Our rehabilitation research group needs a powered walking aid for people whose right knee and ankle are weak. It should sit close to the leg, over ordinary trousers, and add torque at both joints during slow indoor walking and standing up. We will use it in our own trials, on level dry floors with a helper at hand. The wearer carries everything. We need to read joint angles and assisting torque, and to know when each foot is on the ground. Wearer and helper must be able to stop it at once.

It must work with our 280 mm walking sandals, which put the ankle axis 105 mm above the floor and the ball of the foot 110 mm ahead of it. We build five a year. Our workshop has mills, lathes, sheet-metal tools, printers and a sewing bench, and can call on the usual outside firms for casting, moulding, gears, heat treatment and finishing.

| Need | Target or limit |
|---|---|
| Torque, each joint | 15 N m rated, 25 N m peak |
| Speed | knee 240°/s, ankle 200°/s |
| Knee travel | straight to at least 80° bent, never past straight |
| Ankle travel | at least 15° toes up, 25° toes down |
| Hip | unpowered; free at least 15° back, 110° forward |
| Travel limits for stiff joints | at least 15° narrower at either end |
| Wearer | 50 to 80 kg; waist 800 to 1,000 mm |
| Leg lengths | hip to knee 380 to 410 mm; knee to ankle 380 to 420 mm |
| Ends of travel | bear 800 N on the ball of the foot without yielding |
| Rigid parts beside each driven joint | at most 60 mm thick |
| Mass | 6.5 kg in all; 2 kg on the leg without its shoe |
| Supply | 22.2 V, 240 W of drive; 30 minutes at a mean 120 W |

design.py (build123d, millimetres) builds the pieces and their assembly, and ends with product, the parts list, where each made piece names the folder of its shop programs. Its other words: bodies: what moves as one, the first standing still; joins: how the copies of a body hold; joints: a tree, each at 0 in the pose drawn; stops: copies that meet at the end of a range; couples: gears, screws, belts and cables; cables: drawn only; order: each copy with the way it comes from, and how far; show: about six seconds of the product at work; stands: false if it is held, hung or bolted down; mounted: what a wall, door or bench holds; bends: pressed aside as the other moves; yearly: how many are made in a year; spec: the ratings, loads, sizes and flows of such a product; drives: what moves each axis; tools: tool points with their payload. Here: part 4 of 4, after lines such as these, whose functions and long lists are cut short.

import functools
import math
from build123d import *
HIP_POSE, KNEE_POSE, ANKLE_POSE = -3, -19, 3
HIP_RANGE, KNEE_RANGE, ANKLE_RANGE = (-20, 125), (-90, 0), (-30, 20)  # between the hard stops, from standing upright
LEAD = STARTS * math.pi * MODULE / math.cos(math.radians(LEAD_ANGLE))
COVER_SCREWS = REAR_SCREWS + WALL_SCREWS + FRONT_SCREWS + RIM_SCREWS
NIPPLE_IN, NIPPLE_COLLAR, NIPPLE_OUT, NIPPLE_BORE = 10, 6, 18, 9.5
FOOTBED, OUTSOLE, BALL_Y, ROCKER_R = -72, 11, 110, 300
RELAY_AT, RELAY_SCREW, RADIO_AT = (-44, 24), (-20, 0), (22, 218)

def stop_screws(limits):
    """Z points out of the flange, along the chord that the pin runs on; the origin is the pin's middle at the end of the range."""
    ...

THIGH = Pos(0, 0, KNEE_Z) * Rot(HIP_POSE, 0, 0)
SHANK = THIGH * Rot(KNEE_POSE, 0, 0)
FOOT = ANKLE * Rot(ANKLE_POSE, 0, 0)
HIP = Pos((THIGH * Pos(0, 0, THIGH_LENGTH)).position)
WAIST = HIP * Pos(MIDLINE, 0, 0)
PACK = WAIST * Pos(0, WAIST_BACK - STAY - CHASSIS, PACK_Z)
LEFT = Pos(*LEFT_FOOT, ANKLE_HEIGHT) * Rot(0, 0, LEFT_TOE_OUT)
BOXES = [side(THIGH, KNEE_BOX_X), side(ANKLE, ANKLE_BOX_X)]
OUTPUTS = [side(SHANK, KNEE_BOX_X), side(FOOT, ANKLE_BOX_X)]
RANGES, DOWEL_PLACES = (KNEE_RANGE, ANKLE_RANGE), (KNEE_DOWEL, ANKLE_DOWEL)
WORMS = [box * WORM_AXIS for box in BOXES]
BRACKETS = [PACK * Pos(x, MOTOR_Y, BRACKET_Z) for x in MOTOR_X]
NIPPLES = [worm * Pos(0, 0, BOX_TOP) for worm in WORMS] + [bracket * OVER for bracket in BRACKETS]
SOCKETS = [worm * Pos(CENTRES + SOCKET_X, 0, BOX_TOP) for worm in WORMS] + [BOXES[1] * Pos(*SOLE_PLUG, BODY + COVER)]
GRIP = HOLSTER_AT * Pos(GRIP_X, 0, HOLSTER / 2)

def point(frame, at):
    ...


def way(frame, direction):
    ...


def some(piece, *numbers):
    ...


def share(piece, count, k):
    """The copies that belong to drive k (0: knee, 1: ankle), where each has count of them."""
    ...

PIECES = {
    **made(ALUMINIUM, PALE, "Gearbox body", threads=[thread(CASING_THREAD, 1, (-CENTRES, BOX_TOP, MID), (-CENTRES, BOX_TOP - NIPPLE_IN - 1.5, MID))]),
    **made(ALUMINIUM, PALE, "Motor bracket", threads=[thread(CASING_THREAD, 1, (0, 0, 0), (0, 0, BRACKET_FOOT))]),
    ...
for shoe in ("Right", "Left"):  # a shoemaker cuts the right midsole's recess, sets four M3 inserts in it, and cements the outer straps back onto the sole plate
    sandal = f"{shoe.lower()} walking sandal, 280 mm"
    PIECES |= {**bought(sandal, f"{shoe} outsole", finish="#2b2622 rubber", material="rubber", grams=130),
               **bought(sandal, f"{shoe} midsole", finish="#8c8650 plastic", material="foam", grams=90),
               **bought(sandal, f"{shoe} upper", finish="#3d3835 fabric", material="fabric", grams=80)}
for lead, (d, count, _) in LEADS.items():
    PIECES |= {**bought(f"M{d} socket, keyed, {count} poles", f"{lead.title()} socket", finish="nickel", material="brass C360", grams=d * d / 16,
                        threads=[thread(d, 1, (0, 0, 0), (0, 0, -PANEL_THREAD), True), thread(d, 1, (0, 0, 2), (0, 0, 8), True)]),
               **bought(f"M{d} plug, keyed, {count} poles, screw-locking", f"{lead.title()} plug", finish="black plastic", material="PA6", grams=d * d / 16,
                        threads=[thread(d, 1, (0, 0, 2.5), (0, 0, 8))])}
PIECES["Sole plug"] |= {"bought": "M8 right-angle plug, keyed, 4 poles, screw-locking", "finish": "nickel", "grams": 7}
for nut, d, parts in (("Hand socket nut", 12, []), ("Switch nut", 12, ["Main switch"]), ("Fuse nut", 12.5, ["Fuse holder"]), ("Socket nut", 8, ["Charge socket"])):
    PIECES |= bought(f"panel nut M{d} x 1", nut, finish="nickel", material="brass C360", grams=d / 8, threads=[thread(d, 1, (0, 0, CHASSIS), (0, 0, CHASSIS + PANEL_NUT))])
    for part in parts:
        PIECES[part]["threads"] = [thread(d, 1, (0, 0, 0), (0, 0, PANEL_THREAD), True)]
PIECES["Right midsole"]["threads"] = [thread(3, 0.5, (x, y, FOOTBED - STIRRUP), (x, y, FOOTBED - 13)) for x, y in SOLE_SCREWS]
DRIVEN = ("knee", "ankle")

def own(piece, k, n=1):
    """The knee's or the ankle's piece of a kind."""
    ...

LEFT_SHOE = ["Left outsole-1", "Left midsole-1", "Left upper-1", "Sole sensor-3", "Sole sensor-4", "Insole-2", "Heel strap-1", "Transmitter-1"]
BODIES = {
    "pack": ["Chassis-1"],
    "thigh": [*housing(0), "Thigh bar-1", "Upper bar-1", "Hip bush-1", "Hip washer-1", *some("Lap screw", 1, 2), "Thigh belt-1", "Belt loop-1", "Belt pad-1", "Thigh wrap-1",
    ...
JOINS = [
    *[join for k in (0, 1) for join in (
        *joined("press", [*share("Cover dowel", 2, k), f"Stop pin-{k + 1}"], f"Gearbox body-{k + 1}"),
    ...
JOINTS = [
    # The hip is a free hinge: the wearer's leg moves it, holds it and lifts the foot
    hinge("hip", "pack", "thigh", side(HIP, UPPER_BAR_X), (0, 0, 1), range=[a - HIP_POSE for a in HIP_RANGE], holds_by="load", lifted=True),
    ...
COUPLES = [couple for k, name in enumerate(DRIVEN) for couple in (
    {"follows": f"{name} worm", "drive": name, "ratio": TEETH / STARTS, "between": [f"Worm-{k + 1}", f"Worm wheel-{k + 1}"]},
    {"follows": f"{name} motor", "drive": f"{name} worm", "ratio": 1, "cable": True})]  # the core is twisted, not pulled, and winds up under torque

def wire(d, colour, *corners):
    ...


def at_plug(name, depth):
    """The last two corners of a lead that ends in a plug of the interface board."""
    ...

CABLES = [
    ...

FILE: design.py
    wire(2, "grey", (RADIO_AT[0], -9, RADIO_AT[1]), (RADIO_AT[0], -48, RADIO_AT[1]), *at_plug("radio", 48)),
]

X, Y, Z = (1, 0, 0), (0, 1, 0), (0, 0, 1)


def put(names, frame=None, direction=Z, travel=30, **words):
    step = {"put": [names] if isinstance(names, str) else names, **words}
    return step if frame is None else {**step, "from": way(frame, direction), "travel": travel}


def back(direction):
    return tuple(-v for v in direction)


def group(name, *steps):
    return {"group": name, "steps": list(steps)}


def pair(bearing, n):
    return [f"{bearing} inner ring-{n}", f"{bearing} outer ring-{n}"]


def gearbox_steps(k):
    """A throated wheel can't pass the worm: the wheel goes in first, and the worm is screwed through it into its upper bearing, whose inner ring a sleeve backs."""
    name, n, box, worm = DRIVEN[k], k + 1, BOXES[k], WORMS[k]
    bearings = lambda m: [[f"Thrust race-{m}", f"Thrust washer-{m}"], f"Spacer ring-{m}", pair("Worm bearing", m)]
    return [
        put(f"Gearbox body-{n}"), put(share("Cover dowel", 2, k), box), put(f"Stop pin-{n}", box, back(Z)), *[put(copy, worm, back(Z), 70) for copy in bearings(2 * k + 1)[::-1]],
        group(f"{name} clutch", put(f"Hub-{n}"), put(f"Hub dowel-{n}", box, back(Z)), put(pair("Main bearing", n), box, back(Z)), *[put(copy, box) for copy in (
            f"Worm wheel-{n}", f"Pressure plate-{n}", f"Disc spring-{n}", f"Ring nut-{n}", pair("Hub bearing", n), f"Magnet holder-{n}", f"Sensor magnet-{n}")]),
        put(f"@{name} clutch", box, Z, 40),
        group(f"{name} worm", put(f"Worm-{n}"), *[put(copy, worm, back(Z), 45) for copy in bearings(2 * k + 2)]),
        put(f"@{name} worm", worm, back(Z), 95, lead=round(LEAD, 3), at=point(worm, (0, 0, 0))),
        put(f"Shim-{n}", worm, back(Z)), put(f"End cap-{n}", worm, back(Z)), put(share("End cap screw", 4, k), worm, back(Z)),
        put(f"Coupling-{n}", path=[[13 * v for v in way(box, Y)], [30 * v for v in way(box, Z)]]), put(share("Coupling screw", 2, k), box),
        put([f"Nipple-{n}", own("socket", k)], worm),
        group(f"{name} cover", put(own("cover", k)), *[put("Sole socket-1", box)] * k), put(f"@{name} cover", box), put(share("Cover screw", len(COVER_SCREWS), k), box),
        put(f"Sensor board-{n}", box), put(f"Sensor lid-{n}", box), put(share("Lid screw", 3, k), box)]


def shaft_steps(n):
    nipple = NIPPLES[n - 1]
    return [put(f"Shaft core-{n}", nipple, Z, 92),
            group(f"casing {n}", put(f"Shaft casing-{n}"), put(f"Ferrule-{n}", nipple, back(Z)), put(f"Union nut-{n}", nipple, Z, 45), put(f"Bend guard-{n}", nipple, Z)),
            put(f"@casing {n}", nipple, Z, 20)]


def flange_steps(k, lever):
    screws = [put(copy, OUTPUTS[k] * at, Z, 20) for copy, at in zip(share("Stop screw", 2, k), stop_screws(RANGES[k]))]
    return [group(f"{DRIVEN[k]} flange", put(own("flange", k)), put(f"Flange dowel-{k + 1}", BOXES[k], back(Z)), *screws), put(f"@{DRIVEN[k]} flange", BOXES[k], back(Z)),
            lever, put(share("Flange screw", 5, k), BOXES[k], back(Z))]


def drive_steps(k):
    n, bracket = k + 1, BRACKETS[k]
    return [group(f"{DRIVEN[k]} motor", put(f"Motor bracket-{n}"), group(f"gear motor {n}", put([f"Gear motor-{n}", f"Motor shaft-{n}"]), put(f"Coupling-{n + 2}", bracket, back(Z)),
                                                                        put(share("Coupling screw", 2, k + 2), bracket, back(Y))),
                  put(f"@gear motor {n}", bracket, Z, 50), put(share("Motor screw", 4, k), bracket, back(Z), 15), put(f"Nipple-{n + 2}", bracket, back(Z))),
            put(f"@{DRIVEN[k]} motor", path=[[0, 0, NIPPLE_OUT], [0, -80, 0]]), put(share("Bracket screw", 4, k), PACK, Y), *shaft_steps(n + 2),
            put(f"Core screw-{n}", PACK, back(Y))]


# Wraps are laid round the uprights, belts and straps drawn through their fittings, the sandal's straps are undone for the stirrup, and sensors and insoles
# are bent and slid in: wound, opened and threaded
ORDER = [
    put("Chassis-1"), put([*some("Chassis nut", *range(1, 8)), *some("Standoff", 1, 2, 3, 4)], PACK, Y), put(some("Stay nut", 1, 2, 3, 4), PACK, back(Y)),
    put(some("Tab nut", 1, 2), PACK, X, 10), put(some("Tab nut", 3, 4), PACK, back(X), 10), *drive_steps(0), *drive_steps(1), put("Power relay-1", PACK, back(Y), 80),
    put("Gland-1", PACK, back(Z)), put("Gland nut-1", PACK, Z),
    put(["Main switch-1", "Fuse holder-1", "Charge socket-1", "Knee socket-2", "Ankle socket-2", "Hand socket-1"], PACK, back(Z), 40),
    put(["Hand socket nut-1", "Switch nut-1", "Fuse nut-1", *some("Socket nut", 1, 2, 3)], PACK, Z, 45),
    put(["Servo driver-1", "Servo driver-2", "Battery-1", "Interface board-1", "Receiver-1"], PACK, back(Y), 80),
    put(some("Battery stop", 1, 2), PACK, back(Y), 45), group("battery hoop", put("Battery hoop-1"), put("Battery pad-1", PACK, Y, 50)), put("@battery hoop", PACK, back(Y), 60),
    put([*some("Driver screw", 1, 2, 3, 4), *some("Hoop screw", 1, 2, 3), *some("Board screw", 1, 2, 3, 4)], PACK, back(Y), 10),
    group("waist", put("Pelvic band-1"), put("Back stay-1", WAIST, back(Y)), put(some("Stay rivet", 1, 2, 3, 4), WAIST, back(Y)),
          put("Hip bar-1", WAIST, X), put(["Hip stop pin-1", *some("Hip rivet", 1, 2)], WAIST, X), put("Holster-1", WAIST, X), put(some("Holster screw", 1, 2), WAIST, back(X)),
          put("Stop button-1", WAIST, X), put(some("Button screw", 1, 2), WAIST, back(X)),
          put("Waist buckle-1", WAIST, Y), put("Waist belt-1", in_place="threaded"), put("Strap plate-1", WAIST, X), put(some("Belt rivet", 1, 2), WAIST, X),
          put("Cinch belt-1", in_place="threaded"), put("Strap plate-2", WAIST, back(Y)), put(some("Belt rivet", 3, 4), WAIST, back(Y)), put("Hip pad-1", WAIST, Z, 70)),
    put("@waist", PACK, Y), put(some("Stay screw", 1, 2, 3, 4), PACK, Y), put("Back pad-1", PACK, Y),
    put(some("Ladder lock", 1, 2), PACK, Y), put(some("Shoulder strap", 1, 2), in_place="threaded"), put(some("Strap plate", 3, 4), PACK, Y), put(some("Strap rivet", 1, 2, 3, 4), PACK, Y),
    put(some("Lower strap", 1, 2), in_place="threaded"), put("Charge gauge-1", WAIST, Y),
    group("leg",
          *gearbox_steps(0), put("Thigh bar-1", THIGH, back(X)), put(share("Bar screw", 3, 0), THIGH, back(X)),
          *flange_steps(0, put("Knee lever-1", SHANK, back(X))),
          group("ankle gearbox", *gearbox_steps(1), put("Shank bar-1", SHANK, back(X)), put(share("Bar screw", 3, 1), SHANK, back(X)),
                group("stirrup", put("Stirrup-1"), put("Hinge bush-2", FOOT, X)), *flange_steps(1, put("@stirrup", FOOT, back(X), 12)),
                put("Shaft guide-1", SHANK, X), put(some("Guide screw", 1, 2), SHANK, X)),
          put("@ankle gearbox", SHANK, back(Z), 100), put(some("Lap screw", 3, 4, 5), SHANK, X),
          group("upper bar", put("Upper bar-1"), put("Hip bush-1", THIGH, back(X))), put("@upper bar", THIGH, back(X)), put(some("Lap screw", 1, 2), THIGH, X),
          group("inner bar", put("Inner shank bar-1"), put("Ankle fork-1", SHANK, back(X)), put(some("Fork screw", 1, 2), SHANK, X)), put("@inner bar", SHANK, Z, 40),
          put("Hinge pin-1", SHANK, back(X)), put("Pin washer-2", SHANK, X), put("Hinge pin screw-1", SHANK, X),
          group("calf band", put("Calf band-1"), put("Calf tongue-1", SHANK, Y), put("Calf tab-1", SHANK, Y)),
          put("@calf band", SHANK, back(Y), 150), put("Cuff plate-2", SHANK, back(X)), put(some("Cuff screw", 3, 4), SHANK, back(X)),
          put("Cuff plate-4", SHANK, X), put(some("Cuff screw", 7, 8), SHANK, X), put(["Inner calf pad-1", "Outer calf pad-1"], SHANK, Z, 60),
          group("inner knee", put("Inner lever-1"), put("Hinge bush-1", SHANK, X), put("Inner thigh bar-1", SHANK, X), put("Knee pin-1", SHANK, back(X)),
                put("Pin washer-1", SHANK, X), put("Knee pin screw-1", SHANK, X)),
          put("@inner knee", SHANK, back(X)), put(some("Lap washer", 1, 2, 3), SHANK, back(X)), put(some("Inner lap screw", 1, 2, 3), SHANK, back(X)),
          *[put(copy, in_place="wound") for copy in ("Shank wrap-1", "Shank cross strap-1", "Thigh wrap-1", "Thigh cross strap-1")],
          put("Shank tab-1", SHANK, Y), put("Thigh tab-1", THIGH, Y), put("Cuff plate-3", THIGH, X), put(some("Cuff screw", 5, 6), THIGH, X), put("Strap pad-1", THIGH, X),
          put(some("Knee pad", 1, 2), THIGH, Y, 60),
          put("Belt loop-1", THIGH, back(Y)), put("Thigh belt-1", in_place="threaded"), put("Cuff plate-1", THIGH, back(X)), put(some("Cuff screw", 1, 2), THIGH, back(X)),
          put("Belt pad-1", path=[[5 * v for v in way(THIGH, back(X))], [40 * v for v in way(THIGH, Z)]]),
          put(["Right outsole-1", "Right midsole-1", "Right upper-1"], in_place="opened"), put(some("Sole screw", 1, 2, 3, 4), FOOT),
          put(some("Sole sensor", 1, 2), in_place="threaded"), put("Insole-1", in_place="threaded"), *shaft_steps(1), *shaft_steps(2)),
    put("@leg", HIP, X, 12), put("Hip washer-1", HIP, X), put("Hip pin-1", HIP, X), put("Hip pin washer-1", HIP, back(X)), put("Hip pin screw-1", HIP, back(X)),
    put("Knee plug-1", SOCKETS[0]), put("Ankle plug-1", SOCKETS[1]), put("Sole plug-1", SOCKETS[2]), put(["Knee plug-2", "Ankle plug-2", "Hand plug-1"], PACK, back(Z)),
    put("Hand button-1", GRIP, Z, 80),
    put(["Power plug-1", "Charge plug-1"], PACK, back(Y)), put("Pack shell-1", PACK, back(Y), 80), put(some("Shell screw", 1, 2), PACK, back(X)), put(some("Shell screw", 3, 4), PACK, X),
    group("left shoe", put(LEFT_SHOE[:3]), put(some("Sole sensor", 3, 4), in_place="threaded"), put("Insole-2", in_place="threaded"), put("Heel strap-1", LEFT, back(Y), 80),
          put("Transmitter-1", LEFT, X)), put("@left shoe", LEFT, back(X), 150),
]


def gait(hip, knee, ankle, seconds):
    return {"move": {"hip": hip - HIP_POSE, "knee": knee - KNEE_POSE, "ankle": ankle - ANKLE_POSE}, "seconds": seconds}


STRIDE = [gait(-8, -48, -22, 0.7), gait(22, -70, 5, 0.7), gait(32, -6, 14, 0.7), gait(12, -30, 18, 0.5), gait(HIP_POSE, KNEE_POSE, ANKLE_POSE, 0.5)]

product = {
    "name": "Close-fitting knee and ankle walking aid with flexible shaft drive",
    "yearly": 5,
    "pieces": PIECES,
    "bodies": BODIES,
    "joins": JOINS,
    "joints": JOINTS,
    "stops": [{"joint": joint, "at": a - pose, "between": between} for joint, limits, pose, between in (
        ("hip", HIP_RANGE, HIP_POSE, ["Upper bar-1", "Hip stop pin-1"]), ("knee", KNEE_RANGE, KNEE_POSE, ["Knee flange-1", "Stop pin-1"]),
        ("ankle", ANKLE_RANGE, ANKLE_POSE, ["Ankle flange-1", "Stop pin-2"])) for a in limits],
    "couples": COUPLES,
    # 0.14 N m x 10 x 0.85 in the gearhead x 0.9 in the shaft x 20 x 0.72 in the worm stage. The drivers limit the peak, at 10.6 A; the clutch slips only above it.
    # The 18 V winding gives its 8000 rpm on an empty battery too
    "drives": [{"joint": name, "by": [f"Gear motor-{k + 1}", f"Motor shaft-{k + 1}"], "rated": 15, "peak": 25, "speed": (240, 200)[k], "brake": False}
               for k, name in enumerate(DRIVEN)],
    "tools": [{"on": "Stirrup-1", "at": point(FOOT, (0, 40, FOOTBED)), "payload_kg": 1.2}],
    "bends": [[soft, other] for soft in ("Shank wrap-1", "Shank cross strap-1") for other in ("Thigh wrap-1", "Thigh cross strap-1")],  # cloth that folds behind the knee
    "cables": CABLES,
    "order": ORDER,
    "show": STRIDE * 2,
    "stands": False,
    "mounted": ["Pelvic band-1", "Shoulder strap-1", "Shoulder strap-2"],  # worn, not bolted down: the wearer holds these, and the cuffs and shoes too
    "spec": {"grams": 6500,
             "volts": 22.2, "watts": 240, "loads": [{"joint": name, "newton_metres": 25} for name in DRIVEN]},
}
